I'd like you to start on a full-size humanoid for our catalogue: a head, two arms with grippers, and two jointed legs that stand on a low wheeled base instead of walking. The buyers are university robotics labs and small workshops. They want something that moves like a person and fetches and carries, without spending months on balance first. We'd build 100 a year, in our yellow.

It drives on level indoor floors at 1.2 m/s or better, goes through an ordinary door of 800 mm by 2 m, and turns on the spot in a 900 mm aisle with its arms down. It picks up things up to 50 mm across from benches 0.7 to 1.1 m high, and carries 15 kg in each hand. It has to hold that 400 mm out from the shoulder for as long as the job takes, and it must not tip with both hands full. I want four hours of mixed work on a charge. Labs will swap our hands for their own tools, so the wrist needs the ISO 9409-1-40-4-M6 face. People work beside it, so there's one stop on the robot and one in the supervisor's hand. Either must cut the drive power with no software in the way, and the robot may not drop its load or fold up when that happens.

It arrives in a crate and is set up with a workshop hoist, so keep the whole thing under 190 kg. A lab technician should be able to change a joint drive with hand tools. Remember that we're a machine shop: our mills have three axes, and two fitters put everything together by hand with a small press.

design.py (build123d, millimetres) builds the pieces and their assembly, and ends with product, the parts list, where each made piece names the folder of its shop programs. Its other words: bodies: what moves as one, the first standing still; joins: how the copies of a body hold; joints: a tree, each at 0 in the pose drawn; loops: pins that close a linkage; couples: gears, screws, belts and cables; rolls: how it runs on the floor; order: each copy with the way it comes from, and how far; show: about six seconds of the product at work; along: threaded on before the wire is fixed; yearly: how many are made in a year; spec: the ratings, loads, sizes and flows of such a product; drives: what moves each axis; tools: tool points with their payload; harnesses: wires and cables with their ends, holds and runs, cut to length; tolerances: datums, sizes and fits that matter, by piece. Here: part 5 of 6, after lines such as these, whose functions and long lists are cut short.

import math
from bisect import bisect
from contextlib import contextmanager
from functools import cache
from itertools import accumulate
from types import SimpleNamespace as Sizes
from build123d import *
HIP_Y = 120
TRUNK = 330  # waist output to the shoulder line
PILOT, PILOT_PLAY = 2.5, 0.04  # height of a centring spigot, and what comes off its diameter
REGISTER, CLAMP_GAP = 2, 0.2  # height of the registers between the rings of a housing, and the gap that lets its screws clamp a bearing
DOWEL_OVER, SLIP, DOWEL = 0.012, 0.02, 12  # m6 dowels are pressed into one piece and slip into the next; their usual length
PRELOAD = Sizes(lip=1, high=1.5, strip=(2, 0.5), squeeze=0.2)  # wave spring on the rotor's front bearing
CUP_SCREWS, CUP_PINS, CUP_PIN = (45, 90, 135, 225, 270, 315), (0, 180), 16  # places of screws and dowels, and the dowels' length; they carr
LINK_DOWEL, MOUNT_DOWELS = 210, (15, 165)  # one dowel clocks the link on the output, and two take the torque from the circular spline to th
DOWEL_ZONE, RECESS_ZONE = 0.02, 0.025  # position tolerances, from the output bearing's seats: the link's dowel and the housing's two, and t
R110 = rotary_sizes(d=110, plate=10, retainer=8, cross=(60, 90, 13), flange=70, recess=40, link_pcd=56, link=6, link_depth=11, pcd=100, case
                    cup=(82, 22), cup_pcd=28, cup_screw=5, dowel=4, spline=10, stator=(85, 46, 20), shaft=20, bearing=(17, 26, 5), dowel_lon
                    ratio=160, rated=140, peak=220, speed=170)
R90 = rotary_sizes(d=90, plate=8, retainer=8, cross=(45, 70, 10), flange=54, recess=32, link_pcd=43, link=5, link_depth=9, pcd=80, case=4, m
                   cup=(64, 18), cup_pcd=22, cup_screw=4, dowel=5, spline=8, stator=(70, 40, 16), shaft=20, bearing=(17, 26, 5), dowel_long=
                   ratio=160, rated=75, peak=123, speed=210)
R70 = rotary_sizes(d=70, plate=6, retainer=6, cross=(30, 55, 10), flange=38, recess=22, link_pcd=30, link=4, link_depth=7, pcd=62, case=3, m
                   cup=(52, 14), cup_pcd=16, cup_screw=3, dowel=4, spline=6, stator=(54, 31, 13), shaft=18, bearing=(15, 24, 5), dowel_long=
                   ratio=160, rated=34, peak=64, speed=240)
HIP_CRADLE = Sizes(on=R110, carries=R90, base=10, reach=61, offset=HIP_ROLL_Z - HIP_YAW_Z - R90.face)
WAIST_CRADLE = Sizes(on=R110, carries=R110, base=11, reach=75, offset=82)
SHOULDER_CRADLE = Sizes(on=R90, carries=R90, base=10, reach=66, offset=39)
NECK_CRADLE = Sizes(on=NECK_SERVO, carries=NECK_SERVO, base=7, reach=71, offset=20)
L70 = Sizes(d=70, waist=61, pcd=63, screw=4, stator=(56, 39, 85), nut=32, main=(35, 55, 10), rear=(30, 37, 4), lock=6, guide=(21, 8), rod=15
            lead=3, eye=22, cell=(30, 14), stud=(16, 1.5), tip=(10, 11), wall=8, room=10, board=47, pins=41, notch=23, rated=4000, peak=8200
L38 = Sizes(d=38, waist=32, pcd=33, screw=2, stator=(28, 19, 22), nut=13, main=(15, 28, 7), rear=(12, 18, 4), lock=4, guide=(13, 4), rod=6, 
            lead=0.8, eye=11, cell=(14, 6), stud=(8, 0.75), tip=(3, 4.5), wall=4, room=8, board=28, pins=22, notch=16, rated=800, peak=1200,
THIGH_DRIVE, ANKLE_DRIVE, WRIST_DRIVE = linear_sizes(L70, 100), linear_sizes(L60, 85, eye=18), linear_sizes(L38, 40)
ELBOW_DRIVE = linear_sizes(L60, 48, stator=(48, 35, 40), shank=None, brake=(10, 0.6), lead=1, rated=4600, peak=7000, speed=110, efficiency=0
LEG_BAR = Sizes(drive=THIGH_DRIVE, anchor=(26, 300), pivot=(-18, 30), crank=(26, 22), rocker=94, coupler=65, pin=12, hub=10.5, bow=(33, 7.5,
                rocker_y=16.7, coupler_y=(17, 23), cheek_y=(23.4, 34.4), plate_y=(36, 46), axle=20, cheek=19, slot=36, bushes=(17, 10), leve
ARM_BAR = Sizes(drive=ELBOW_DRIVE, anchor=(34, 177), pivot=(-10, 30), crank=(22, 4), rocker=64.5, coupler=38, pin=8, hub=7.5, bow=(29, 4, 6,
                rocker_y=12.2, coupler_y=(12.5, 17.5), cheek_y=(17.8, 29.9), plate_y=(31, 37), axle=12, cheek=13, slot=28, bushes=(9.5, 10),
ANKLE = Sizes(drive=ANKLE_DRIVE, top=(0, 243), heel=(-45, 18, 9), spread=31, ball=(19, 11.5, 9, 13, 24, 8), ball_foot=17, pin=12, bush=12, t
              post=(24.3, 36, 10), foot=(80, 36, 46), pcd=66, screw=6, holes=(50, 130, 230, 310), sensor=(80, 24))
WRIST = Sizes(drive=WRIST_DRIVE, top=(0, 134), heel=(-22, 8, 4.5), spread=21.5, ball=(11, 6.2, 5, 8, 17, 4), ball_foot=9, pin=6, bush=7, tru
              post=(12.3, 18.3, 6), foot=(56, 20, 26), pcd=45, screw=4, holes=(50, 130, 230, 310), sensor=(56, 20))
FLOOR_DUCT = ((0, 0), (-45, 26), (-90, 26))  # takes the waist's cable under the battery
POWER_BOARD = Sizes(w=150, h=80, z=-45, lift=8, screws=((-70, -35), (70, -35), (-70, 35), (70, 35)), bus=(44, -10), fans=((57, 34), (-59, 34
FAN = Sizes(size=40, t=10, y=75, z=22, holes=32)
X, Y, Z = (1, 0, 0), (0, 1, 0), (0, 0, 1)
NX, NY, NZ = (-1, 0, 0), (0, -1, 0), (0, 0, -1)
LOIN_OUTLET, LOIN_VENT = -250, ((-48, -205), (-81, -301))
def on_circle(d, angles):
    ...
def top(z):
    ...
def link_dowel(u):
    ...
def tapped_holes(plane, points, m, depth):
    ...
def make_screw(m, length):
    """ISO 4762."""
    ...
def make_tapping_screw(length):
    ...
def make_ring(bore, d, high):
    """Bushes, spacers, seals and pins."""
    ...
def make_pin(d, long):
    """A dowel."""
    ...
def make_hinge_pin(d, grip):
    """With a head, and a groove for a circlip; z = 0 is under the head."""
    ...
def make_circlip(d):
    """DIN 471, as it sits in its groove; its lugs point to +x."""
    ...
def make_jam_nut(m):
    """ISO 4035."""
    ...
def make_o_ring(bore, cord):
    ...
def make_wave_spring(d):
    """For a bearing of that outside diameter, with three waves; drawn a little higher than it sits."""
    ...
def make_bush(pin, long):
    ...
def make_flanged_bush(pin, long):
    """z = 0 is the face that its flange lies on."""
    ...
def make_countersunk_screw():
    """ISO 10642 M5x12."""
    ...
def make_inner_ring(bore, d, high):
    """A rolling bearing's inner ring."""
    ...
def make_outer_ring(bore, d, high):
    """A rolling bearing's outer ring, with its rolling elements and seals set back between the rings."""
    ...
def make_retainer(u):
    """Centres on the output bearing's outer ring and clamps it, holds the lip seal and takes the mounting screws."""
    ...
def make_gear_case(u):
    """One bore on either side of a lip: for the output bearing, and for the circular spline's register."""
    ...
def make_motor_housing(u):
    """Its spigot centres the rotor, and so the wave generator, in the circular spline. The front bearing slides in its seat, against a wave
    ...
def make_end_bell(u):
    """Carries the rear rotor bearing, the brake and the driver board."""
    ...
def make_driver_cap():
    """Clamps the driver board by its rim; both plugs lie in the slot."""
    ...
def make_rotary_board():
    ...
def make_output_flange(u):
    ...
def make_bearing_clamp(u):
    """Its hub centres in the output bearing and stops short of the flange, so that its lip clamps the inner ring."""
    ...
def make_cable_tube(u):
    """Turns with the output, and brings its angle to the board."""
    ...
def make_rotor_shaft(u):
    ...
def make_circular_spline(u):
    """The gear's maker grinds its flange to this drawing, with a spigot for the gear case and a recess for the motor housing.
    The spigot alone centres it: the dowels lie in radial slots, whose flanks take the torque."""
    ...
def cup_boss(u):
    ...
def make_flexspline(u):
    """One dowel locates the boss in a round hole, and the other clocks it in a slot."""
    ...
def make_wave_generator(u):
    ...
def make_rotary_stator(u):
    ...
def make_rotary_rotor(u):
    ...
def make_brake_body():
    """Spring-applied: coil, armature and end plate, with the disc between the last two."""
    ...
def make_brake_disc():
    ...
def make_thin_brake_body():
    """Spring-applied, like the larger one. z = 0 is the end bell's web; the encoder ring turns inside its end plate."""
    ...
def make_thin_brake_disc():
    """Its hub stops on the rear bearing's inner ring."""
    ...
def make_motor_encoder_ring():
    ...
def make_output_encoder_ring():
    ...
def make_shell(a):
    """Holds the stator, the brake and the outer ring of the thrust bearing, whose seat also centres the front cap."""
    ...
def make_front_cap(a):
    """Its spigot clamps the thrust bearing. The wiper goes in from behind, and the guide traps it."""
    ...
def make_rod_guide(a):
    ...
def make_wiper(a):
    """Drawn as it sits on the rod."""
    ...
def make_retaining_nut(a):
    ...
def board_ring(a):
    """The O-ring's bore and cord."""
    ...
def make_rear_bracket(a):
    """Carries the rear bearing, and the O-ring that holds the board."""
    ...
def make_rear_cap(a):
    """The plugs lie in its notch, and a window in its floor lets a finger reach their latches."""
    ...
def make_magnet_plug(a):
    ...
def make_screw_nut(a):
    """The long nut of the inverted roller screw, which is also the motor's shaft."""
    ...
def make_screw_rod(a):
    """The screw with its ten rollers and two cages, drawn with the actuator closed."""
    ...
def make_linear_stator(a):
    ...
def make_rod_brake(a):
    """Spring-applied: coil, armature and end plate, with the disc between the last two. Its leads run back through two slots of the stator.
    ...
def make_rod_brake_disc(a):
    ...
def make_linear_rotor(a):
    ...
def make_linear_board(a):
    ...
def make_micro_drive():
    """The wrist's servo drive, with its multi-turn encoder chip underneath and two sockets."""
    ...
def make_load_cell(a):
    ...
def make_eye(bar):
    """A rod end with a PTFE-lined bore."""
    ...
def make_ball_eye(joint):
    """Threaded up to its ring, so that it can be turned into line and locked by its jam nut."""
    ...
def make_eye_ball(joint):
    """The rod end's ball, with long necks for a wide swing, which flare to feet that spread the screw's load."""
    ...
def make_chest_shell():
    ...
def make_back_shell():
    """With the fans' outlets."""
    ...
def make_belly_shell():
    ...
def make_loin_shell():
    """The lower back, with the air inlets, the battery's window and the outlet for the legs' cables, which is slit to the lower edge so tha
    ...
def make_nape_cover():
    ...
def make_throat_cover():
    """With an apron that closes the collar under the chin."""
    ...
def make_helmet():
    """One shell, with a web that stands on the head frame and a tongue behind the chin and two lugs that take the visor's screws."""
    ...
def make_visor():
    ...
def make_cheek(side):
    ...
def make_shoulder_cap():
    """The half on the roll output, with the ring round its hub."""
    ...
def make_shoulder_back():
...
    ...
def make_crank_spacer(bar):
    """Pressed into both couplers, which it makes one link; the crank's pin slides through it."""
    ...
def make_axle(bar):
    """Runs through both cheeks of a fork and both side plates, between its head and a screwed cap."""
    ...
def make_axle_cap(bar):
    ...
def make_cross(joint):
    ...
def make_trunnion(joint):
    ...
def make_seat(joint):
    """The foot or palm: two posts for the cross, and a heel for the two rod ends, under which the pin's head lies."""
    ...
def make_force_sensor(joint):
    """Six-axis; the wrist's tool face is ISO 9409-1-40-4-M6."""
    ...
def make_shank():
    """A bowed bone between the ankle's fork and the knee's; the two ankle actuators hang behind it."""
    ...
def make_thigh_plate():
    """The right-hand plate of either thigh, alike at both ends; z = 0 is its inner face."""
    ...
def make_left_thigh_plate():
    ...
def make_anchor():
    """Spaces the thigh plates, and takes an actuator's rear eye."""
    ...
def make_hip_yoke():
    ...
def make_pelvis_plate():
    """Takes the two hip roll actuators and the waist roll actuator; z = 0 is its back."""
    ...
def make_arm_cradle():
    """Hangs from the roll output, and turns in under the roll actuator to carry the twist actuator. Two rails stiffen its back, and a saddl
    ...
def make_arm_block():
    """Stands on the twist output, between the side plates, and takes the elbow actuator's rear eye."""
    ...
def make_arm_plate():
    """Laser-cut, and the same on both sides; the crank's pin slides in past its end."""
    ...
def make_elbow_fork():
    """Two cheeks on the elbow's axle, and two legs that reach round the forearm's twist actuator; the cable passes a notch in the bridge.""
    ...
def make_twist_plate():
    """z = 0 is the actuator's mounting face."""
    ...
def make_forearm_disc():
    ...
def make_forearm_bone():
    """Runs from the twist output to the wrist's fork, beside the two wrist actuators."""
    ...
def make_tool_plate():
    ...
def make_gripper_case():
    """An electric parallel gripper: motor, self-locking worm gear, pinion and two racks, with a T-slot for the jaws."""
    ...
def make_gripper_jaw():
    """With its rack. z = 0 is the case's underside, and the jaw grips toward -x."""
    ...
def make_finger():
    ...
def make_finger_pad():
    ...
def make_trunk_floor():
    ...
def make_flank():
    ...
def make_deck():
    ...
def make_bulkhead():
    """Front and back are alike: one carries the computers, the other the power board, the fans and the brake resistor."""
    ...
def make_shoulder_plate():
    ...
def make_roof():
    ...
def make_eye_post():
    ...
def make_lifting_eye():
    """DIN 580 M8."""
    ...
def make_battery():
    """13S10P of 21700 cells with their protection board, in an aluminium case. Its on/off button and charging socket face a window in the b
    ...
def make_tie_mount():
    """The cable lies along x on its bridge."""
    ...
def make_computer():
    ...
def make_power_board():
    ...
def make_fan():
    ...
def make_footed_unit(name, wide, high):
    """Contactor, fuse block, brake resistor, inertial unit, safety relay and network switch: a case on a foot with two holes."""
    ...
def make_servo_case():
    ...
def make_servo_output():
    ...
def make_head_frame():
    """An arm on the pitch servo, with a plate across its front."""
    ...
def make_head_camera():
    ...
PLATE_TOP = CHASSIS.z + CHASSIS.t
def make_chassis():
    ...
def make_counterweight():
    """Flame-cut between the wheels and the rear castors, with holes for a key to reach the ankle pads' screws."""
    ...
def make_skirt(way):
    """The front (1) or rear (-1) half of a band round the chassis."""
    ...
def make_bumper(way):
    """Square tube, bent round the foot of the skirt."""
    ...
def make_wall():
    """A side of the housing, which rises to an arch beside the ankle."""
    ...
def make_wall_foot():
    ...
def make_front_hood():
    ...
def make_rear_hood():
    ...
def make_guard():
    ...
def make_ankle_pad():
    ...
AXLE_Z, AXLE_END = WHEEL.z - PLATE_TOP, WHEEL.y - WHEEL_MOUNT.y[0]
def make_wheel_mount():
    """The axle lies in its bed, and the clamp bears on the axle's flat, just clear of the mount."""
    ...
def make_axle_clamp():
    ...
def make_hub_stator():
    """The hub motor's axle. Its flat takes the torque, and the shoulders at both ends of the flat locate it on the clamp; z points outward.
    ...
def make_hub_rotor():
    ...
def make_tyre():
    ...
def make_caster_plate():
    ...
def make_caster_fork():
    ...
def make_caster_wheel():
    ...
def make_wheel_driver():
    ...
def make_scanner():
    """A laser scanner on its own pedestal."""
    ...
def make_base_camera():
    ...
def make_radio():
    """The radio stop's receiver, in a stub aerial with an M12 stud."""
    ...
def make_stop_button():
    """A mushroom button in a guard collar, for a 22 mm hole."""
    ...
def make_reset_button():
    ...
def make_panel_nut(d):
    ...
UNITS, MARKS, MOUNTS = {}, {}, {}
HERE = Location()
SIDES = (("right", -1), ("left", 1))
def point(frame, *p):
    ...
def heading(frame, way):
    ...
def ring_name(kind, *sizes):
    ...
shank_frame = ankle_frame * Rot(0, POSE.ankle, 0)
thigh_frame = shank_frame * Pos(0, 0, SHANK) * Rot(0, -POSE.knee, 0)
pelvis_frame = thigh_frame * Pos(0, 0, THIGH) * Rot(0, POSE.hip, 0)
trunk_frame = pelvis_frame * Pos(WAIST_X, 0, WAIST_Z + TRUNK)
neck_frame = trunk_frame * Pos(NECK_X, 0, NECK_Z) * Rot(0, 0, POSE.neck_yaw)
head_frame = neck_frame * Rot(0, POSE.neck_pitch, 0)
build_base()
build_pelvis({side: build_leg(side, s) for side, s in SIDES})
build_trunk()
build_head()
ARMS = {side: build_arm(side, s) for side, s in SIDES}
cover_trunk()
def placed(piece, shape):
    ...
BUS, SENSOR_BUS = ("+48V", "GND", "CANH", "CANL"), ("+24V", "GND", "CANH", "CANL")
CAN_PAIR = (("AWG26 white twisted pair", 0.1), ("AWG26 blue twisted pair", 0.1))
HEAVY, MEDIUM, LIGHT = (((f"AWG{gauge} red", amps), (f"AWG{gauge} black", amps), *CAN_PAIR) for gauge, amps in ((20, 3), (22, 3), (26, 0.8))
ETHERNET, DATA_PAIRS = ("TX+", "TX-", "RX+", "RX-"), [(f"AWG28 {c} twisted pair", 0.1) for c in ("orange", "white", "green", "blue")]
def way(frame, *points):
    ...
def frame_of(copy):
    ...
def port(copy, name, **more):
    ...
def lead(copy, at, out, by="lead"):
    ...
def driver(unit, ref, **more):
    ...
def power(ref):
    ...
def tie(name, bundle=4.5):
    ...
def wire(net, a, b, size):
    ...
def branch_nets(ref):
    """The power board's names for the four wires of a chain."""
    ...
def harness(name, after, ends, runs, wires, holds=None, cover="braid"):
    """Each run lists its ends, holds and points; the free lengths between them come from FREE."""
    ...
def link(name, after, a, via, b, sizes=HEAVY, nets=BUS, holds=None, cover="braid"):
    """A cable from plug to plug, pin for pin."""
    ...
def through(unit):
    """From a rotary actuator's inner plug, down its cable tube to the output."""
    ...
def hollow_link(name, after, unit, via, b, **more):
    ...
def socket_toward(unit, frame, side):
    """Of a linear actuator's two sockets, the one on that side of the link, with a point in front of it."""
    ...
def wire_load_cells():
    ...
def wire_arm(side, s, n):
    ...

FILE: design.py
def wire_leg(side, s, n):
    name, shift, inward = lambda part: f"{side} {part}", Pos(0, s * HIP_Y, 0), -s
    hip, thigh, shank = pelvis_frame * shift, thigh_frame * shift, shank_frame * shift
    near, far = (name("ankle actuator " + k) for k in ("ab" if inward > 0 else "ba"))
    (knee_in, p0), (knee_out, p1) = (socket_toward(name("knee"), thigh, k) for k in (s, inward))
    (hip_in, p2), (hip_out, p3) = (socket_toward(name("hip"), thigh, k) for k in (inward, s))
    (near_in, p4), (near_out, p5), (far_in, p6) = socket_toward(near, shank, inward), socket_toward(near, shank, s), socket_toward(far, shank, inward)
    hollow_link(name("hip cradle"), "legs", name("hip roll"), way(frame_of(f"Hip cradle-{n}"), (-5, 0, 7), (-18, 0, 13), (-34, 0, 13), (-44, 0, 18)), driver(name("hip yaw"), "J1"))
    hollow_link(name("hip"), "legs", name("hip yaw"), [*way(hip, (4, 0, 44), (24, 0, 16)), *way(thigh, (38, s * 8, 362)), "anchor", *way(thigh, (56, s * 13, 292), (80, s * 8, 272)), p0], knee_in, holds={"anchor": tie(name("hip"))})
    link(name("thigh"), "legs", knee_out, [p1, *way(thigh, (78, inward * 28, 240), (58, inward * 51, 230)), "plate", *way(thigh, (-58, inward * 51, 170), (-78, inward * 28, 160)), p2], hip_in,
         holds={"plate": tie(name("thigh link"))})
    link(name("knee"), "legs", hip_out, [p3, *way(thigh, (-76, 0, 135), (-68, inward * 34, 122), (-52, inward * 51, 108)), "thigh", *way(thigh, (-2, inward * 58, 20)), *way(shank, (14, inward * 52, 360)), "shank",
                                        *way(shank, (-30, inward * 40, 262), (-54, inward * 38, 228)), p4], near_in,
         holds={"thigh": tie(name("thigh")), "shank": tie(name("shank"))})
    link(name("ankle"), "legs", near_out, [p5, *way(shank, (-58, 0, 205)), p6], far_in)


def wire_trunk():
    t, heavy = trunk_frame, lambda colour: ("AWG12 " + colour, 16)
    harness("battery", "trunk", {"pack": port("Battery-1", "out"), "fuse": port("Main fuse-1", "in"), "bus": power("J1"), "switch": port("Contactor-1", "out")},
            [["pack", *way(t, (67, 46, -120), (56, 47, -103)), "fuse"], ["pack", *way(t, (67, 34, -120), (54, 32, -102), (34, 24, -80), (8, 4, -58), (-18, -32, -52)), "bus"], ["bus", *way(t, (-26, -36, -60), (-26, -8, -72), (-13, -4, -80)), "switch"]],
            [wire("PACK", "pack.2", "fuse.1", heavy("red")), wire("GND", "pack.1", "bus.1", heavy("black")), wire("+48V", "switch.1", "bus.2", heavy("red"))], cover="tape")
    link("fuse link", "trunk", port("Main fuse-1", "out"), way(t, (-7, 46, -70), (4, 22, -68), (9, 2, -79)), port("Contactor-1", "in"), [heavy("red")], ["FUSED"], cover="shrink")
    coil = (("STOP_OUT", "yellow"), ("K1", "orange"), ("K2", "violet"), ("EDM", "grey"))
    harness("control", "trunk", {"board": power("J2"), "fuse": port("Main fuse-1", "logic"), "coil": port("Contactor-1", "coil"), "resistor": lead("Brake resistor-1", (-10, 0, 20), Z)},
            [["board", *way(t, (-66, -50, -103), (-54, -47, -104)), "fork"], ["fork", "coil"], ["fork", *way(t, (-38, -26, -110)), "deck", *way(t, (-38, 32, -110)), "fuse"],
             ["fork", *way(t, (-58, -53, -105), (-65, -68, -107)), "wing", *way(t, (-72, -106, -88), (-86, -112, -58), (-90, -116, -26)), "resistor"]],
            [wire("+48V_LOGIC", "fuse.1", "board.1", ("AWG20 red", 1.8)), *(wire(net, f"board.{k + 1}", f"coil.{k}", ("AWG24 " + colour, 0.2)) for k, (net, colour) in enumerate(coil, 1)),
             wire("COIL_RETURN", "coil.5", "resistor.3", ("AWG24 blue", 0.2)), wire("GND", "resistor.4", "board.6", ("AWG24 black", 0.2)),
             wire("+48V_DUMP", "board.7", "resistor.1", ("AWG20 brown", 1)), wire("DUMP", "board.8", "resistor.2", ("AWG20 brown", 1))],
            {"fork": {"at": point(t, -45, -46, -102), "along": heading(t, X)}, "deck": tie("logic feed", 2.8), "wing": tie("resistor")})
    over = lambda y: [*way(t, (-50, y * 0.95, 25)), "roof", *way(t, (50, y * 0.95, 25), (68, y, 15))]
    link("motion computer", "trunk", power("J10"), way(t, (-67, -36, 16)) + over(-36), port("Motion computer-1", "right"), [("AWG20 red", 0.5), ("AWG20 black", 0.5), *CAN_PAIR * 4], ["+48V_PC", "GND", *(f"CAN{k}{w}" for k in range(1, 5) for w in "HL")], {"roof": tie("motion computer", 5.6)})
    link("perception computer", "trunk", {**power("J11"), "out": heading(t, Z)}, way(t, (-67, 42, 16)) + over(42), port("Perception computer-1", "left"), [("AWG20 red", 0.7), ("AWG20 black", 0.7)], ["+48V_PC", "GND"], {"roof": tie("perception computer")})
    pairs = [("AWG28 " + c, 0.1) for c in ("orange", "white", "green", "blue")]
    link("computer link", "trunk", port("Motion computer-1", "link a"), way(t, (68, -11, 10), (68, 11, 10)), port("Perception computer-1", "link b"), pairs, ETHERNET, cover="twisted")
    link("inertial unit", "trunk", port("Inertial unit-1", "data"), way(t, (18, -6, -90), (38, -32, -98), (58, -41, -104), (69, -41, -97)), port("Motion computer-1", "lower"), pairs, ["+5V", "GND", "TX", "RX"], cover="twisted")
    for n, ref, s in ((1, "J12", -1), (2, "J13", 1)):
        link(f"fan {n}", "trunk", lead(f"Fan-{n}", (0, -19.2, FAN.t), Z), way(t, (-80, s * 72, 1), (-84, s * 63, -7)), power(ref), [("AWG26 red", 0.05), ("AWG26 black", 0.05)], ["+48V_PC", "GND"], cover="twisted")
    link("neck feed", "trunk", power("J5"), way(t, (-66, 14, 13), (-52, 15, 20), (-34, 21, 17)), port("Neck servo-1", "in"), LIGHT, branch_nets("J5"))
    link("neck", "neck", port("Neck servo-1", "out"), [*way(t, (-31, 14, 28), (-29, 3, 52), (-27, -6, 72)), *way(neck_frame, (-14, -20, -48))], port("Neck servo-2", "in"), LIGHT)
    link("camera", "neck", port("Perception computer-1", "camera"), [*way(t, (66, 28, 13), (46, 22, 12), (20, 12, -10), (-22, -3, -28)), "trunk", *way(t, (-33, -4, 34), (-30, -4, 62), (-30, -6, 110), (-24, -2, 148)),
                                                                    *way(head_frame, (-20, 14, 34)), "head", *way(head_frame, (30, 8, 46), (33, -6, 41))],
         port("Head camera-1", "data", after="Head camera-1"), [("AWG28 red", 0.3), ("AWG28 black", 0.3), *pairs], ["+12V", "GND", *ETHERNET],
         {"trunk": tie("camera, trunk", 2.8), "head": tie("camera, head", 2.8)}, "twisted")
    duct = [(x, y, 6.5 - TRUNK) for x, y in FLOOR_DUCT]
    link("waist feed", "trunk floor", {**power("J6"), "after": MARKS["trunk"]},
         [*way(t, (-74, 54, -112), (-84, 46, -150)), "back", *way(t, (-84, 28, -285), (-83, 26, 10 - TRUNK), (-74, 26, duct[2][2]), duct[1], (-12, 7, duct[0][2])), *through("waist yaw")[::-1]],
         driver("waist yaw", "J2", fitted_in_place=True), nets=branch_nets("J6"), holds={"back": {**tie("waist feed"), "after": MARKS["trunk"]}})
    hollow_link("waist", "legs", "waist roll", way(frame_of("Waist cradle-1"), (-4, 0, 8), (-11, 0, 19), (-17, 0, 29)), driver("waist yaw", "J1"))


def wire_umbilical():
    """Both legs' feeds and the base's cable leave the lower back in one loop, which lets the waist turn."""
    t, p, thigh, shank = trunk_frame, pelvis_frame, thigh_frame * Pos(0, -HIP_Y, 0), shank_frame * Pos(0, -HIP_Y, 0)
    ends = {"J7": power("J7"), "J8": power("J8"), "J9": power("J9"), "right": driver("right hip roll", "J1"), "left": driver("left hip roll", "J1"), "base": port("Wheel driver-1", "in"),
            "relay": port("Safety relay-1", "main"), "switch": port("Network switch-1", "uplink"), "computer": port("Perception computer-1", "lower", keyed="a blue housing")}
    holds = {"join": {"at": point(t, -85, 0, -150), "along": heading(t, NZ)}, "back": tie("back", 9), "pelvis": tie("pelvis", 9), "thigh": tie("base cable, thigh", 7), "shank": tie("base cable, shank", 7), "floor": tie("floor", 7)}
    runs = [[ref, *way(t, (-75, y, -112)), "join"] for ref, y in (("J7", -20), ("J8", 26), ("J9", 4))]
    runs += [["join", "back", *way(t, (-87, 0, -228), (-104, 0, LOIN_OUTLET), (-135, 14, -262), (-160, 62, -280), (-185, 92, -312)), *way(p, (-205, 62, 205), (-203, 14, 168)), "pelvis"]]
    holds |= {side + " tie": tie(side + " leg feed") for side, _ in SIDES} | {"deck": tie("sensor data", 2.5)}
    runs += [["pelvis", *way(p, (-198, s * 30, 92)), side + " tie", *way(p, (-190, s * 115, 170), (-176, s * 120, 176)), side] for side, s in SIDES]
    runs += [["pelvis", *way(p, (-190, -10, 40)), *way(thigh, (-140, 95, 300), (-50, 80, 215), (-13, 58, 160)), "thigh", *way(thigh, (8, 60, 90), (22, 76, 20)), *way(shank, (52, 52, 360)), "shank",
              *way(shank, (56, 34, 260)), *way(HERE, (0, -20, 300), (-60, 0, 215), (-40, 0, 150), (0, 0, 122)), "floor", "base"]]
    runs += [["floor", *way(HERE, (56, s * 14, 128), (64, s * 50, 144), (82, s * 96, 136)), name] for name, s in (("relay", -1), ("switch", 1))]
    runs += [["computer", *way(t, (66, 59, -104), (52, 57, -103), (32, 70, -103)), "deck", *way(t, (-32, 72, -103), (-54, 54, -102), (-76, 32, -116)), "join"]]
    wires = [wire(net, f"{ref}.{k}", f"{side}.{k}", size) for ref, side in (("J7", "right"), ("J8", "left")) for k, (net, size) in enumerate(zip(branch_nets(ref), HEAVY), 1)]
    base = (("+48V_J9", HEAVY[0]),) * 2 + (("GND", HEAVY[1]),) * 2 + (*zip(("CAN4H", "CAN4L"), CAN_PAIR),)
    stop = (("STOP_OUT", "yellow"), ("GND", "black"), ("K1", "orange"), ("K2", "violet"), ("EDM", "grey"))
    wires += [wire(net, f"J9.{k}", f"base.{k}", size) for k, (net, size) in enumerate(base, 1)]
    wires += [wire(net, f"J9.{len(base) + k}", f"relay.{k}", ("AWG26 " + colour, 0.3)) for k, (net, colour) in enumerate(stop, 1)]
    wires += [wire(net, f"computer.{k}", f"switch.{k}", size) for k, (net, size) in enumerate(zip(ETHERNET, DATA_PAIRS), 1)]
    harness("umbilical", "pelvis cover", ends, runs, wires, holds)


def wire_base():
    unit, floor = "Wheel driver-1", PLATE_TOP + 8
    motor = [("AWG20 " + c, 4) for c in ("yellow", "green", "blue")] + [("AWG26 " + c, 0.2) for c in ("orange", "brown", "red", "black", "white", "grey")]
    for n, (side, s) in enumerate(SIDES, 1):
        link(side + " wheel", "base", lead(f"Hub stator-{n}", (0, 0, -AXLE_END), NZ), [*way(HERE, (5, s * 115, 122)), "floor", *way(HERE, (46, s * 54, 123))], port(unit, side), motor,
             ["U", "V", "W", "BRAKE+", "BRAKE-", "+5V", "GND", "A", "B"], {"floor": tie(side + " wheel", 5.8)})
    switch, fed, supply = "Network switch-1", [("AWG26 red", 0.3), ("AWG26 black", 0.3), *DATA_PAIRS], SENSOR_BUS[:2]
    link("switch supply", "base", port(unit, "front"), way(HERE, (205, 54, 127), (200, 98, 126), (180, 109, 126)), port(switch, "supply"), LIGHT, supply, cover="twisted")
    link("obstacle sensor", "base", port(switch, "camera"), [*way(HERE, (184, 137, 132), (210, 112, 150)), "hood", *way(HERE, (210, 28, 190), (204, 3, 204))], port("Base camera-1", "in"), fed, supply + ETHERNET, {"hood": tie("obstacle sensor", 3.3)})
    link("right ankle sensor", "legs", port(unit, "rear"), [*way(HERE, (40, -28, floor + 2)), "floor", *way(HERE, (-20, -75, floor + 2), (-30, -112, 128))], port("Ankle force sensor-1", "in"), LIGHT, SENSOR_BUS, {"floor": tie("ankle sensor", 3.3)})
    link("sensor link", "legs", port("Ankle force sensor-1", "out"), [*way(HERE, (-156, -108, 128), (-148, -55, floor)), "floor", "left", *way(HERE, (-28, 85, floor + 4), (-36, 116, 129))],
         port("Ankle force sensor-2", "in"), LIGHT, SENSOR_BUS, {"floor": tie("sensor link", 3.3), "left": tie("left ankle sensor", 3.3)})
    link("scanner", "legs", port(switch, "scanner"), [*way(HERE, (90, 137, 122)), "front", *way(HERE, (8, 58, 130), (-50, 28, 124)), "rear", *way(HERE, (-156, 60, 134), (-167, 86, 180), (-165, 95, 236))],
         port("Laser scanner-1", "in"), fed, supply + ETHERNET, {"front": tie("scanner, front", 3.6), "rear": tie("scanner, rear", 3.6)})
    thin = lambda colour: ("AWG26 " + colour, 0.1)
    link("torque off", "base", port("Safety relay-1", "wheels"), way(HERE, (184, -110, 130), (204, -94, 129), (209, -60, 128)), port(unit, "stop"), [thin(c) for c in ("orange", "white", "violet", "blue")],
         ["STO1", "STO1_RETURN", "STO2", "STO2_RETURN"])
    wires = [wire("STOP_OUT", "relay.1", "radio.1", thin("yellow")), wire("GND", "relay.2", "radio.2", thin("black")), wire("RESET_OUT", "relay.7", "reset.1", thin("blue")), wire("RESET_IN", "reset.2", "relay.8", thin("white"))]
    for k, colour in ((1, "orange"), (2, "violet")):
        wires += [wire(f"TEST{k}", f"relay.{2 * k + 1}", f"radio.{2 * k + 1}", thin(colour)), wire(f"LINK{k}", f"radio.{2 * k + 2}", f"button.{2 * k - 1}", thin(colour)), wire(f"STOP{k}", f"button.{2 * k}", f"relay.{2 * k + 2}", thin(colour))]
    harness("stop loop", "base", {"relay": port("Safety relay-1", "loop"), "radio": port("Radio stop-1", "in"), "button": port("Stop button-1", "in"), "reset": port("Reset button-1", "in")},
            [["relay", *way(HERE, (88, -137, 124)), "floor", *way(HERE, (14, -64, 134), (-18, -38, 134)), "fork"], ["fork", *way(HERE, (-80, -14, 175)), "radio"], ["fork", *way(HERE, (-120, -14, 160)), "button"],
             ["fork", *way(HERE, (-110, -34, 152), (-152, -62, 168)), "reset"]], wires, {"floor": tie("stop loop"), "fork": {"at": [-45, -28, 138], "along": heading(HERE, (-1, 0, 0.4))}})


wire_load_cells()
for number, (side, s) in enumerate(SIDES, 1):
    wire_arm(side, s, number)
    wire_leg(side, s, number)
wire_trunk()
wire_umbilical()
wire_base()


if __name__ == "__main__":
    assembly = Compound(children=[
        *placed("Chassis plate", make_chassis()),  # Chassis plate
        *placed("Front skirt", make_skirt(1)),  # Front skirt
        *placed("Front bumper", make_bumper(1)),  # Front bumper
        *placed("Rear skirt", make_skirt(-1)),  # Rear skirt
        *placed("Rear bumper", make_bumper(-1)),  # Rear bumper
        *placed("Wheel guard", make_guard()),  # Wheel guard
        *placed("Caster plate", make_caster_plate()),  # Caster plate
        *placed("Caster fork", make_caster_fork()),  # Caster fork
        *placed("Caster wheel", make_caster_wheel()),  # Caster wheel
        *placed("Counterweight", make_counterweight()),  # Counterweight
        *placed("Wheel mount", make_wheel_mount()),  # Wheel mount
        *placed("Hub stator", make_hub_stator()),  # Hub stator

        *placed("Hub rotor", make_hub_rotor()),  # Hub rotor
        *placed("Tyre", make_tyre()),  # Tyre
        *placed("Axle clamp", make_axle_clamp()),  # Axle clamp
        *placed("Wheel driver", make_wheel_driver()),  # Wheel driver
        *placed("Safety relay", make_footed_unit("Safety relay", 66, 40)),  # Safety relay
        *placed("Network switch", make_footed_unit("Network switch", 54, 26)),  # Network switch
        *placed("Tie mount", make_tie_mount()),  # Tie mount
        *placed("Front hood", make_front_hood()),  # Front hood
        *placed("Side wall", make_wall()),  # Side wall
        *placed("Wall foot", make_wall_foot()),  # Wall foot
        *placed("Rear hood", make_rear_hood()),  # Rear hood
        *placed("Laser scanner", make_scanner()),  # Laser scanner
        *placed("Base camera", make_base_camera()),  # Base camera
        *placed("Radio stop", make_radio()),  # Radio stop
        *placed("Panel nut M12", make_panel_nut(12)),  # Panel nut M12
        *placed("Stop button", make_stop_button()),  # Stop button
        *placed("Reset button", make_reset_button()),  # Reset button
        *placed("Panel nut M22", make_panel_nut(22)),  # Panel nut M22
        *placed("Screw nut 70x100", make_screw_nut(THIGH_DRIVE)),  # Screw nut 70x100
        *placed("Screw rod 70x100", make_screw_rod(THIGH_DRIVE)),  # Screw rod 70x100
        *placed("Outer ring 35x55x10", make_outer_ring(35, 55, 10)),  # Outer ring 35x55x10
        *placed("Inner ring 35x55x10", make_inner_ring(35, 55, 10)),  # Inner ring 35x55x10
        *placed("Retaining nut 70", make_retaining_nut(THIGH_DRIVE)),  # Retaining nut 70
        *placed("Magnet plug 70", make_magnet_plug(THIGH_DRIVE)),  # Magnet plug 70
        *placed("Encoder magnet", make_ring(0, 6, 2.5)),  # Encoder magnet
        *placed("Front cap 70", make_front_cap(THIGH_DRIVE)),  # Front cap 70
        *placed("Wiper 70x100", make_wiper(THIGH_DRIVE)),  # Wiper 70x100
        *placed("Rod guide 70x100", make_rod_guide(THIGH_DRIVE)),  # Rod guide 70x100
        *placed("Rear bracket 70", make_rear_bracket(THIGH_DRIVE)),  # Rear bracket 70
        *placed("Outer ring 30x37x4", make_outer_ring(30, 37, 4)),  # Outer ring 30x37x4
        *placed("Inner ring 30x37x4", make_inner_ring(30, 37, 4)),  # Inner ring 30x37x4
        *placed("Rear cap 70", make_rear_cap(THIGH_DRIVE)),  # Rear cap 70
        *placed("Load cell 70", make_load_cell(THIGH_DRIVE)),  # Load cell 70
        *placed("Shell 70x100", make_shell(THIGH_DRIVE)),  # Shell 70x100
        *placed("Rod brake 70x100", make_rod_brake(THIGH_DRIVE)),  # Rod brake 70x100
        *placed("Rod brake disc 70x100", make_rod_brake_disc(THIGH_DRIVE)),  # Rod brake disc 70x100
        *placed("Rod rotor 70", make_linear_rotor(THIGH_DRIVE)),  # Rod rotor 70
        *placed("Rod stator 70", make_linear_stator(THIGH_DRIVE)),  # Rod stator 70
        *placed("Rod driver", make_linear_board(L70)),  # Rod driver
        *placed("Rod end 70", make_eye(LEG_BAR)),  # Rod end 70
        *placed("Rocker 70", make_rocker(LEG_BAR)),  # Rocker 70
        *placed("Coupler 70", make_coupler(LEG_BAR)),  # Coupler 70
        *placed("Crank spacer 70", make_crank_spacer(LEG_BAR)),  # Crank spacer 70
        *placed("Left thigh plate", make_left_thigh_plate()),  # Left thigh plate
        *placed("Anchor", make_anchor()),  # Anchor
        *placed("Right thigh plate", make_thigh_plate()),  # Right thigh plate
        *placed("Ankle seat", make_seat(ANKLE)),  # Ankle seat
        *placed("Ankle cross", make_cross(ANKLE)),  # Ankle cross
        *placed("Ankle trunnion", make_trunnion(ANKLE)),  # Ankle trunnion
        *placed("Shank", make_shank()),  # Shank
        *placed("Ankle force sensor", make_force_sensor(ANKLE)),  # Ankle force sensor
        *placed("Ankle pad", make_ankle_pad()),  # Ankle pad
        *placed("Screw nut 60x85", make_screw_nut(ANKLE_DRIVE)),  # Screw nut 60x85
        *placed("Screw rod 60x85", make_screw_rod(ANKLE_DRIVE)),  # Screw rod 60x85
        *placed("Outer ring 30x47x9", make_outer_ring(30, 47, 9)),  # Outer ring 30x47x9
        *placed("Inner ring 30x47x9", make_inner_ring(30, 47, 9)),  # Inner ring 30x47x9
        *placed("Retaining nut 60", make_retaining_nut(ANKLE_DRIVE)),  # Retaining nut 60
        *placed("Magnet plug 60", make_magnet_plug(ANKLE_DRIVE)),  # Magnet plug 60
        *placed("Front cap 60", make_front_cap(ANKLE_DRIVE)),  # Front cap 60
        *placed("Wiper 60x85", make_wiper(ANKLE_DRIVE)),  # Wiper 60x85
        *placed("Rod guide 60x85", make_rod_guide(ANKLE_DRIVE)),  # Rod guide 60x85
        *placed("Rear bracket 60", make_rear_bracket(ANKLE_DRIVE)),  # Rear bracket 60
        *placed("Outer ring 25x32x4", make_outer_ring(25, 32, 4)),  # Outer ring 25x32x4
        *placed("Inner ring 25x32x4", make_inner_ring(25, 32, 4)),  # Inner ring 25x32x4
        *placed("Rear cap 60", make_rear_cap(ANKLE_DRIVE)),  # Rear cap 60
        *placed("Load cell 60", make_load_cell(ANKLE_DRIVE)),  # Load cell 60
        *placed("Shell 60x85", make_shell(ANKLE_DRIVE)),  # Shell 60x85
        *placed("Rod brake 60x85", make_rod_brake(ANKLE_DRIVE)),  # Rod brake 60x85
        *placed("Rod brake disc 60x85", make_rod_brake_disc(ANKLE_DRIVE)),  # Rod brake disc 60x85
        *placed("Rod rotor 60x65", make_linear_rotor(ANKLE_DRIVE)),  # Rod rotor 60x65
        *placed("Rod stator 60x65", make_linear_stator(ANKLE_DRIVE)),  # Rod stator 60x65
        *placed("Ball eye 60", make_ball_eye(ANKLE)),  # Ball eye 60
        *placed("Eye ball 60", make_eye_ball(ANKLE)),  # Eye ball 60
        *placed("Axle 20", make_axle(LEG_BAR)),  # Axle 20
        *placed("Axle cap 20", make_axle_cap(LEG_BAR)),  # Axle cap 20
        *placed("Pelvis plate", make_pelvis_plate()),  # Pelvis plate
        *placed("Rotor shaft 110", make_rotor_shaft(R110)),  # Rotor shaft 110
        *placed("Rotor 110", make_rotary_rotor(R110)),  # Rotor 110
        *placed("End bell 110", make_end_bell(R110)),  # End bell 110
        *placed("Outer ring 15x24x5", make_outer_ring(15, 24, 5)),  # Outer ring 15x24x5
        *placed("Inner ring 15x24x5", make_inner_ring(15, 24, 5)),  # Inner ring 15x24x5
        *placed("Retainer 110", make_retainer(R110)),  # Retainer 110
        *placed("Lip seal 70x78x4", make_ring(70, 78, 4)),  # Lip seal 70x78x4
        *placed("Output flange 110", make_output_flange(R110)),  # Output flange 110
        *placed("Cable tube 110", make_cable_tube(R110)),  # Cable tube 110
        *placed("Motor housing 110", make_motor_housing(R110)),  # Motor housing 110
        *placed("Outer ring 17x26x5", make_outer_ring(17, 26, 5)),  # Outer ring 17x26x5
        *placed("Inner ring 17x26x5", make_inner_ring(17, 26, 5)),  # Inner ring 17x26x5
        *placed("Stator 110", make_rotary_stator(R110)),  # Stator 110
        *placed("Brake", make_brake_body()),  # Brake
        *placed("Brake disc", make_brake_disc()),  # Brake disc
        *placed("Wave generator 110", make_wave_generator(R110)),  # Wave generator 110
        *placed("Flexspline 110", make_flexspline(R110)),  # Flexspline 110
        *placed("Circular spline 110", make_circular_spline(R110)),  # Circular spline 110
        *placed("Bearing clamp 110", make_bearing_clamp(R110)),  # Bearing clamp 110
        *placed("Gear case 110", make_gear_case(R110)),  # Gear case 110
        *placed("Outer ring 60x90x13", make_outer_ring(60, 90, 13)),  # Outer ring 60x90x13
        *placed("Inner ring 60x90x13", make_inner_ring(60, 90, 13)),  # Inner ring 60x90x13
        *placed("Motor encoder ring", make_motor_encoder_ring()),  # Motor encoder ring
        *placed("Output encoder ring", make_output_encoder_ring()),  # Output encoder ring
        *placed("Joint driver", make_rotary_board()),  # Joint driver
        *placed("Driver cap", make_driver_cap()),  # Driver cap
        *placed("Hip cradle", make_webbed_cradle(HIP_CRADLE)),  # Hip cradle
        *placed("Rotor shaft 90", make_rotor_shaft(R90)),  # Rotor shaft 90
        *placed("Rotor 90", make_rotary_rotor(R90)),  # Rotor 90
        *placed("End bell 90", make_end_bell(R90)),  # End bell 90
        *placed("Retainer 90", make_retainer(R90)),  # Retainer 90
        *placed("Lip seal 54x62x4", make_ring(54, 62, 4)),  # Lip seal 54x62x4
        *placed("Output flange 90", make_output_flange(R90)),  # Output flange 90
        *placed("Cable tube 90", make_cable_tube(R90)),  # Cable tube 90
        *placed("Motor housing 90", make_motor_housing(R90)),  # Motor housing 90
        *placed("Stator 90", make_rotary_stator(R90)),  # Stator 90
        *placed("Wave generator 90", make_wave_generator(R90)),  # Wave generator 90
        *placed("Flexspline 90", make_flexspline(R90)),  # Flexspline 90
        *placed("Circular spline 90", make_circular_spline(R90)),  # Circular spline 90
        *placed("Bearing clamp 90", make_bearing_clamp(R90)),  # Bearing clamp 90
        *placed("Gear case 90", make_gear_case(R90)),  # Gear case 90
        *placed("Outer ring 45x70x10", make_outer_ring(45, 70, 10)),  # Outer ring 45x70x10
        *placed("Inner ring 45x70x10", make_inner_ring(45, 70, 10)),  # Inner ring 45x70x10
        *placed("Hip yoke", make_hip_yoke()),  # Hip yoke
        *placed("Waist cradle", make_webbed_cradle(WAIST_CRADLE)),  # Waist cradle
        *placed("Trunk floor", make_trunk_floor()),  # Trunk floor
        *placed("Battery", make_battery()),  # Battery
        *placed("Deck", make_deck()),  # Deck
        *placed("Brake resistor", make_footed_unit("Brake resistor", 22, 20)),  # Brake resistor
        *placed("Contactor", make_footed_unit("Contactor", 66, 44)),  # Contactor
        *placed("Inertial unit", make_footed_unit("Inertial unit", 30, 16)),  # Inertial unit
        *placed("Main fuse", make_footed_unit("Main fuse", 24, 26)),  # Main fuse
        *placed("Bulkhead", make_bulkhead()),  # Bulkhead
        *placed("Shoulder plate", make_shoulder_plate()),  # Shoulder plate
        *placed("Roof", make_roof()),  # Roof
        *placed("Neck servo", make_servo_case()),  # Neck servo
        *placed("Neck servo output", make_servo_output()),  # Neck servo output
        *placed("Perception computer", make_computer()),  # Perception computer
        *placed("Fan", make_fan()),  # Fan
        *placed("Motion computer", make_computer()),  # Motion computer
        *placed("Board spacer", make_ring(3.2, 6, POWER_BOARD.lift)),  # Board spacer
        *placed("Power board", make_power_board()),  # Power board
        *placed("Flank", make_flank()),  # Flank
        *placed("Neck cradle", make_cradle(NECK_CRADLE)),  # Neck cradle
        *placed("Head frame", make_head_frame()),  # Head frame
        *placed("Screw nut 60x48", make_screw_nut(ELBOW_DRIVE)),  # Screw nut 60x48
        *placed("Screw rod 60x48", make_screw_rod(ELBOW_DRIVE)),  # Screw rod 60x48
        *placed("Wiper 60x48", make_wiper(ELBOW_DRIVE)),  # Wiper 60x48
        *placed("Rod guide 60x48", make_rod_guide(ELBOW_DRIVE)),  # Rod guide 60x48
        *placed("Shell 60x48", make_shell(ELBOW_DRIVE)),  # Shell 60x48
        *placed("Rod brake 60x48", make_rod_brake(ELBOW_DRIVE)),  # Rod brake 60x48
        *placed("Rod brake disc 60x48", make_rod_brake_disc(ELBOW_DRIVE)),  # Rod brake disc 60x48
        *placed("Rod rotor 60", make_linear_rotor(ELBOW_DRIVE)),  # Rod rotor 60
        *placed("Rod stator 60", make_linear_stator(ELBOW_DRIVE)),  # Rod stator 60
        *placed("Rod end 60", make_eye(ARM_BAR)),  # Rod end 60
        *placed("Rocker 60", make_rocker(ARM_BAR)),  # Rocker 60
        *placed("Coupler 60", make_coupler(ARM_BAR)),  # Coupler 60
        *placed("Crank spacer 60", make_crank_spacer(ARM_BAR)),  # Crank spacer 60
        *placed("Arm cradle", make_arm_cradle()),  # Arm cradle
        *placed("Rotor shaft 70", make_rotor_shaft(R70)),  # Rotor shaft 70
        *placed("Rotor 70", make_rotary_rotor(R70)),  # Rotor 70
        *placed("End bell 70", make_end_bell(R70)),  # End bell 70
        *placed("Retainer 70", make_retainer(R70)),  # Retainer 70
        *placed("Lip seal 38x46x4", make_ring(38, 46, 4)),  # Lip seal 38x46x4
        *placed("Output flange 70", make_output_flange(R70)),  # Output flange 70
        *placed("Cable tube 70", make_cable_tube(R70)),  # Cable tube 70
        *placed("Motor housing 70", make_motor_housing(R70)),  # Motor housing 70
        *placed("Stator 70", make_rotary_stator(R70)),  # Stator 70
        *placed("Thin brake", make_thin_brake_body()),  # Thin brake
        *placed("Thin brake disc", make_thin_brake_disc()),  # Thin brake disc
        *placed("Wave generator 70", make_wave_generator(R70)),  # Wave generator 70
        *placed("Flexspline 70", make_flexspline(R70)),  # Flexspline 70
        *placed("Circular spline 70", make_circular_spline(R70)),  # Circular spline 70
        *placed("Bearing clamp 70", make_bearing_clamp(R70)),  # Bearing clamp 70
        *placed("Gear case 70", make_gear_case(R70)),  # Gear case 70
        *placed("Outer ring 30x55x10", make_outer_ring(30, 55, 10)),  # Outer ring 30x55x10
        *placed("Inner ring 30x55x10", make_inner_ring(30, 55, 10)),  # Inner ring 30x55x10
        *placed("Arm block", make_arm_block()),  # Arm block
        *placed("Arm plate", make_arm_plate()),  # Arm plate
        *placed("Twist plate", make_twist_plate()),  # Twist plate
        *placed("Elbow fork", make_elbow_fork()),  # Elbow fork
        *placed("Axle 12", make_axle(ARM_BAR)),  # Axle 12
        *placed("Axle cap 12", make_axle_cap(ARM_BAR)),  # Axle cap 12
        *placed("Elbow cover", make_elbow_cover()),  # Elbow cover
        *placed("Forearm disc", make_forearm_disc()),  # Forearm disc
        *placed("Forearm bone", make_forearm_bone()),  # Forearm bone
        *placed("Wrist seat", make_seat(WRIST)),  # Wrist seat
        *placed("Wrist cross", make_cross(WRIST)),  # Wrist cross
        *placed("Wrist trunnion", make_trunnion(WRIST)),  # Wrist trunnion
        *placed("Wrist force sensor", make_force_sensor(WRIST)),  # Wrist force sensor
        *placed("Tool plate", make_tool_plate()),  # Tool plate
        *placed("Gripper", make_gripper_case()),  # Gripper
        *placed("Gripper jaw", make_gripper_jaw()),  # Gripper jaw
        *placed("Gripper counter jaw", make_gripper_jaw()),  # Gripper counter jaw
        *placed("Finger", make_finger()),  # Finger
        *placed("Finger pad", make_finger_pad()),  # Finger pad
        *placed("Screw nut 38x40", make_screw_nut(WRIST_DRIVE)),  # Screw nut 38x40
        *placed("Screw rod 38x40", make_screw_rod(WRIST_DRIVE)),  # Screw rod 38x40
        *placed("Outer ring 15x28x7", make_outer_ring(15, 28, 7)),  # Outer ring 15x28x7
        *placed("Inner ring 15x28x7", make_inner_ring(15, 28, 7)),  # Inner ring 15x28x7
        *placed("Retaining nut 38", make_retaining_nut(WRIST_DRIVE)),  # Retaining nut 38
        *placed("Magnet plug 38", make_magnet_plug(WRIST_DRIVE)),  # Magnet plug 38
        *placed("Front cap 38", make_front_cap(WRIST_DRIVE)),  # Front cap 38
        *placed("Wiper 38x40", make_wiper(WRIST_DRIVE)),  # Wiper 38x40
        *placed("Rod guide 38x40", make_rod_guide(WRIST_DRIVE)),  # Rod guide 38x40
        *placed("Rear bracket 38", make_rear_bracket(WRIST_DRIVE)),  # Rear bracket 38
        *placed("Outer ring 12x18x4", make_outer_ring(12, 18, 4)),  # Outer ring 12x18x4
        *placed("Inner ring 12x18x4", make_inner_ring(12, 18, 4)),  # Inner ring 12x18x4
        *placed("Rear cap 38", make_rear_cap(WRIST_DRIVE)),  # Rear cap 38
        *placed("Load cell 38", make_load_cell(WRIST_DRIVE)),  # Load cell 38
        *placed("Shell 38x40", make_shell(WRIST_DRIVE)),  # Shell 38x40
        *placed("Rod brake 38x40", make_rod_brake(WRIST_DRIVE)),  # Rod brake 38x40
        *placed("Rod brake disc 38x40", make_rod_brake_disc(WRIST_DRIVE)),  # Rod brake disc 38x40
        *placed("Rod rotor 38", make_linear_rotor(WRIST_DRIVE)),  # Rod rotor 38
        *placed("Rod stator 38", make_linear_stator(WRIST_DRIVE)),  # Rod stator 38
        *placed("Micro drive", make_micro_drive()),  # Micro drive
        *placed("Ball eye 38", make_ball_eye(WRIST)),  # Ball eye 38
        *placed("Eye ball 38", make_eye_ball(WRIST)),  # Eye ball 38
        *placed("Shoulder cradle", make_cradle(SHOULDER_CRADLE)),  # Shoulder cradle
        *placed("Shoulder lid", make_shoulder_lid()),  # Shoulder lid
        *placed("Pelvis cover", make_pelvis_cover()),  # Pelvis cover
        *placed("Throat cover", make_throat_cover()),  # Throat cover
        *placed("Nape cover", make_nape_cover()),  # Nape cover
        *placed("Eye post", make_eye_post()),  # Eye post
        *placed("Belly shell", make_belly_shell()),  # Belly shell
        *placed("Loin shell", make_loin_shell()),  # Loin shell
        *placed("Chest shell", make_chest_shell()),  # Chest shell
        *placed("Back shell", make_back_shell()),  # Back shell
        *placed("Lifting eye", make_lifting_eye()),  # Lifting eye
        *placed("Helmet", make_helmet()),  # Helmet
        *placed("Right cheek", make_cheek(-1)),  # Right cheek
        *placed("Left cheek", make_cheek(1)),  # Left cheek
        *placed("Head camera", make_head_camera()),  # Head camera
        *placed("Visor", make_visor()),  # Visor
        *placed("Shoulder cap", make_shoulder_cap()),  # Shoulder cap
        *placed("Shoulder back", make_shoulder_back()),  # Shoulder back
        *placed("Biceps cover", make_biceps_cover()),  # Biceps cover
        *placed("Triceps cover", make_triceps_cover()),  # Triceps cover
        *placed("Bush 8x10x5", make_bush(8, 5)),  # Bush 8x10x5
        *placed("Bush 8x10x10", make_bush(8, 10)),  # Bush 8x10x10
        *placed("Bush 12x14x6", make_bush(12, 6)),  # Bush 12x14x6
        *placed("Bush 12x14x10", make_bush(12, 10)),  # Bush 12x14x10
        *placed("Circlip 6", make_circlip(6)),  # Circlip 6
        *placed("Circlip 8", make_circlip(8)),  # Circlip 8
        *placed("Circlip 12", make_circlip(12)),  # Circlip 12
        *placed("Countersunk screw M5x12", make_countersunk_screw()),  # Countersunk screw M5x12
        *placed("Flanged bush 6x8x7", make_flanged_bush(6, 7)),  # Flanged bush 6x8x7
        *placed("Flanged bush 8x10x9.5", make_flanged_bush(8, 9.5)),  # Flanged bush 8x10x9.5
        *placed("Flanged bush 10x12x7", make_flanged_bush(10, 7)),  # Flanged bush 10x12x7
        *placed("Flanged bush 12x14x7", make_flanged_bush(12, 7)),  # Flanged bush 12x14x7
        *placed("Flanged bush 12x14x12", make_flanged_bush(12, 12)),  # Flanged bush 12x14x12
        *placed("Flanged bush 12x14x17", make_flanged_bush(12, 17)),  # Flanged bush 12x14x17
        *placed("Flanged bush 18x20x10", make_flanged_bush(18, 10)),  # Flanged bush 18x20x10
        *placed("Flanged bush 20x23x11.5", make_flanged_bush(20, 11.5)),  # Flanged bush 20x23x11.5
        *placed("Hinge pin 6x36.6", make_hinge_pin(6, 36.6)),  # Hinge pin 6x36.6
        *placed("Hinge pin 8x35", make_hinge_pin(8, 35)),  # Hinge pin 8x35
        *placed("Hinge pin 8x55.6", make_hinge_pin(8, 55.6)),  # Hinge pin 8x55.6
        *placed("Hinge pin 8x74", make_hinge_pin(8, 74)),  # Hinge pin 8x74
        *placed("Hinge pin 12x46", make_hinge_pin(12, 46)),  # Hinge pin 12x46
        *placed("Hinge pin 12x66.8", make_hinge_pin(12, 66.8)),  # Hinge pin 12x66.8
        *placed("Hinge pin 12x72", make_hinge_pin(12, 72)),  # Hinge pin 12x72
        *placed("Hinge pin 12x92", make_hinge_pin(12, 92)),  # Hinge pin 12x92
        *placed("Jam nut M3", make_jam_nut(3)),  # Jam nut M3
        *placed("Jam nut M8", make_jam_nut(8)),  # Jam nut M8
        *placed("O-ring 25x1.5", make_o_ring(*board_ring(L38))),  # O-ring 25x1.5
        *placed("O-ring 44x1.5", make_o_ring(*board_ring(L70))),  # O-ring 44x1.5
        *placed("Pin 2.5x10", make_pin(2.5, 10)),  # Pin 2.5x10
        *placed("Pin 3x12", make_pin(3, 12)),  # Pin 3x12
        *placed("Pin 3x16", make_pin(3, 16)),  # Pin 3x16
        *placed("Pin 4x12", make_pin(4, 12)),  # Pin 4x12
        *placed("Pin 4x16", make_pin(4, 16)),  # Pin 4x16
        *placed("Pin 4x36", make_pin(4, 36)),  # Pin 4x36
        *placed("Pin 4x50", make_pin(4, 50)),  # Pin 4x50
        *placed("Pin 5x12", make_pin(5, 12)),  # Pin 5x12
        *placed("Pin 5x16", make_pin(5, 16)),  # Pin 5x16
        *placed("Pin 5x45", make_pin(5, 45)),  # Pin 5x45
        *placed("Screw M2x8", make_screw(2, 8)),  # Screw M2x8
        *placed("Screw M2x20", make_screw(2, 20)),  # Screw M2x20
        *placed("Screw M2.5x16", make_screw(2.5, 16)),  # Screw M2.5x16
        *placed("Screw M3x8", make_screw(3, 8)),  # Screw M3x8
        *placed("Screw M3x10", make_screw(3, 10)),  # Screw M3x10
        *placed("Screw M3x12", make_screw(3, 12)),  # Screw M3x12
        *placed("Screw M3x16", make_screw(3, 16)),  # Screw M3x16
        *placed("Screw M3x25", make_screw(3, 25)),  # Screw M3x25
        *placed("Screw M3x40", make_screw(3, 40)),  # Screw M3x40
        *placed("Screw M4x8", make_screw(4, 8)),  # Screw M4x8
        *placed("Screw M4x10", make_screw(4, 10)),  # Screw M4x10
        *placed("Screw M4x12", make_screw(4, 12)),  # Screw M4x12
        *placed("Screw M4x14", make_screw(4, 14)),  # Screw M4x14
        *placed("Screw M4x16", make_screw(4, 16)),  # Screw M4x16
        *placed("Screw M4x25", make_screw(4, 25)),  # Screw M4x25
        *placed("Screw M4x45", make_screw(4, 45)),  # Screw M4x45
        *placed("Screw M4x50", make_screw(4, 50)),  # Screw M4x50
        *placed("Screw M5x12", make_screw(5, 12)),  # Screw M5x12
        *placed("Screw M5x18", make_screw(5, 18)),  # Screw M5x18
        *placed("Screw M6x10", make_screw(6, 10)),  # Screw M6x10
        *placed("Screw M6x12", make_screw(6, 12)),  # Screw M6x12
        *placed("Screw M6x14", make_screw(6, 14)),  # Screw M6x14
        *placed("Screw M6x16", make_screw(6, 16)),  # Screw M6x16
        *placed("Screw M6x20", make_screw(6, 20)),  # Screw M6x20
        *placed("Screw M6x25", make_screw(6, 25)),  # Screw M6x25
        *placed("Screw M8x16", make_screw(8, 16)),  # Screw M8x16
        *placed("Screw M8x40", make_screw(8, 40)),  # Screw M8x40
        *placed("Screw M10x25", make_screw(10, 25)),  # Screw M10x25
        *placed("Tapping screw 2.9x9.5", make_tapping_screw(9.5)),  # Tapping screw 2.9x9.5
        *placed("Tapping screw 2.9x13", make_tapping_screw(13)),  # Tapping screw 2.9x13
        *placed("Wave spring 24", make_wave_spring(24)),  # Wave spring 24
        *placed("Wave spring 26", make_wave_spring(26)),  # Wave spring 26
    ])

# ================================================================ The product
PIECES, TOLERANCES = {}, {}
ALLOY, STEEL, SHEET = "aluminium 7075-T6", "alloy steel 42CrMo4", "mild steel S235"
YELLOW, BLACK, ANODISED = "#f0b814 paint", "#141416 paint", "#1c1c1f anodised"


def made(material, finish, *names):
    for name in names:
        PIECES[name] = {"folder": name.lower().replace(" ", "_"), "material": material, "finish": finish}


def bought(name, what, finish="steel", grams=None, threads=None, material="steel"):
    PIECES[name] = {"bought": what, "finish": finish, "material": material, **({"grams": grams} if grams else {}), **({"threads": threads} if threads else {})}


def positions(points, z, zone):
    return [{"at": point(HERE, *at, z), "position": zone} for at in points]


made("PC-ABS", YELLOW, "Chest shell", "Back shell", "Belly shell", "Loin shell", "Shoulder cap", "Shoulder back", "Biceps cover", "Triceps cover")
made("PC-ABS", "#26262a plastic", "Pelvis cover")
made("PA12", YELLOW, "Helmet", "Shoulder lid")
made("PA12", "#08080a paint", "Visor", "Right cheek", "Left cheek")
made("PA12", "#26262a paint", "Throat cover", "Nape cover", "Elbow cover")
made(ALLOY, YELLOW, "Shank", "Forearm bone", "Forearm disc")
made(ALLOY, ANODISED, "Hip cradle", "Waist cradle", "Shoulder cradle", "Arm cradle", "Neck cradle", "Rocker 70", "Rocker 60", "Ankle seat", "Wrist seat", "Right thigh plate", "Left thigh plate", "Anchor",
     "Hip yoke", "Pelvis plate", "Arm block", "Arm plate", "Elbow fork", "Twist plate", "Trunk floor", "Flank", "Deck", "Bulkhead", "Shoulder plate", "Roof", "Head frame", "Ankle pad",
     "Wheel mount", "Driver cap")
made(ALLOY, "aluminium", "Tool plate", "Finger")
made(STEEL, "blackened steel", "Coupler 70", "Coupler 60", "Ankle cross", "Wrist cross", "Crank spacer 70", "Crank spacer 60", "Axle clamp")
made(STEEL, "steel", "Axle 20", "Axle 12", "Axle cap 20", "Axle cap 12", "Ankle trunnion", "Wrist trunnion")
made(SHEET, BLACK, "Chassis plate", "Front skirt", "Rear skirt", "Front bumper", "Rear bumper", "Wheel guard", "Side wall", "Wall foot", "Front hood", "Rear hood", "Counterweight")
made("rubber NBR", "black rubber", "Finger pad")
made("FR4", "black plastic", "Joint driver")
made("FR4", "green plastic", "Rod driver", "Power board")

for u, size, grams in ((R110, 32, (330, 110, 130, 420, 110)), (R90, 25, (170, 60, 75, 235, 65)), (R70, 20, (70, 35, 45, 115, 30))):
    n, gear, motor = u.d, f"short-cup strain wave gear set, size {size}, {u.ratio}:1, with flange and boss to drawing", f"frameless motor {u.stator[0]} x {u.stator[2]}, 48 V, {u.peak / u.ratio / 0.7:.1f} N m peak"
    made(ALLOY, ANODISED, *(f"{part} {n}" for part in ("Retainer", "Gear case", "Motor housing", "End bell", "Output flange")))
    seats, register = positions(on_circle(u.pcd, MOUNT_DOWELS), -DOWEL / 4, DOWEL_ZONE), point(HERE, 0, (u.cross[1] + SLIP) / 2, -u.retainer - REGISTER / 2)
    TOLERANCES[f"Retainer {n}"] = {"datums": [point(HERE, 0, u.d / 2 - 1, 0), register, seats[0]["at"]], "features": seats}
    TOLERANCES[f"Output flange {n}"] = {"features": positions(link_dowel(u), u.face - DOWEL / 4, DOWEL_ZONE) + positions([(0, u.recess / 2)], u.face - PILOT / 2, RECESS_ZONE)}
    made(STEEL, "steel", f"Rotor shaft {n}", f"Bearing clamp {n}")
    made("stainless steel 303", "steel", f"Cable tube {n}")
    bought(f"Circular spline {n}", gear, "blackened steel", grams[0])
    bought(f"Flexspline {n}", gear, "steel", grams[1], tapped_holes(top(u.z_cup), on_circle(u.cup_pcd, CUP_SCREWS), u.cup_screw, cup_boss(u)))
    bought(f"Wave generator {n}", gear, "steel", grams[2])
    bought(f"Stator {n}", motor, "copper", grams[3])
    bought(f"Rotor {n}", motor, "dark grey paint", grams[4])
    bought(ring_name("Lip seal", u.flange, u.flange + 8, 4), ring_name("lip seal NBR", u.flange, u.flange + 8, 4), "black rubber", material="rubber NBR")
    PIECES[f"Wave spring {u.bearing[1]}"] = {"bought": f"wave spring washer for a {u.bearing[1]} mm bearing, {u.preload} N at {PRELOAD.high} mm", "finish": "blackened steel", "material": "spring steel", "flexible": True}
for piece, grams in (("Brake", 75), ("Brake disc", 8)):
    bought(piece, "spring-applied brake 44 mm, 1 N m, 48 V 4 W", "steel", grams)
for piece, grams in (("Thin brake", 36), ("Thin brake disc", 6)):
    bought(piece, "spring-applied hollow-shaft brake 44 x 7, 0.4 N m, 48 V 4 W", "steel", grams)
bought("Motor encoder ring", "magnetic encoder ring 28 x 15", "dark grey paint", 5)
bought("Output encoder ring", "magnetic encoder ring 18.5 x 10", "dark grey paint", 2)
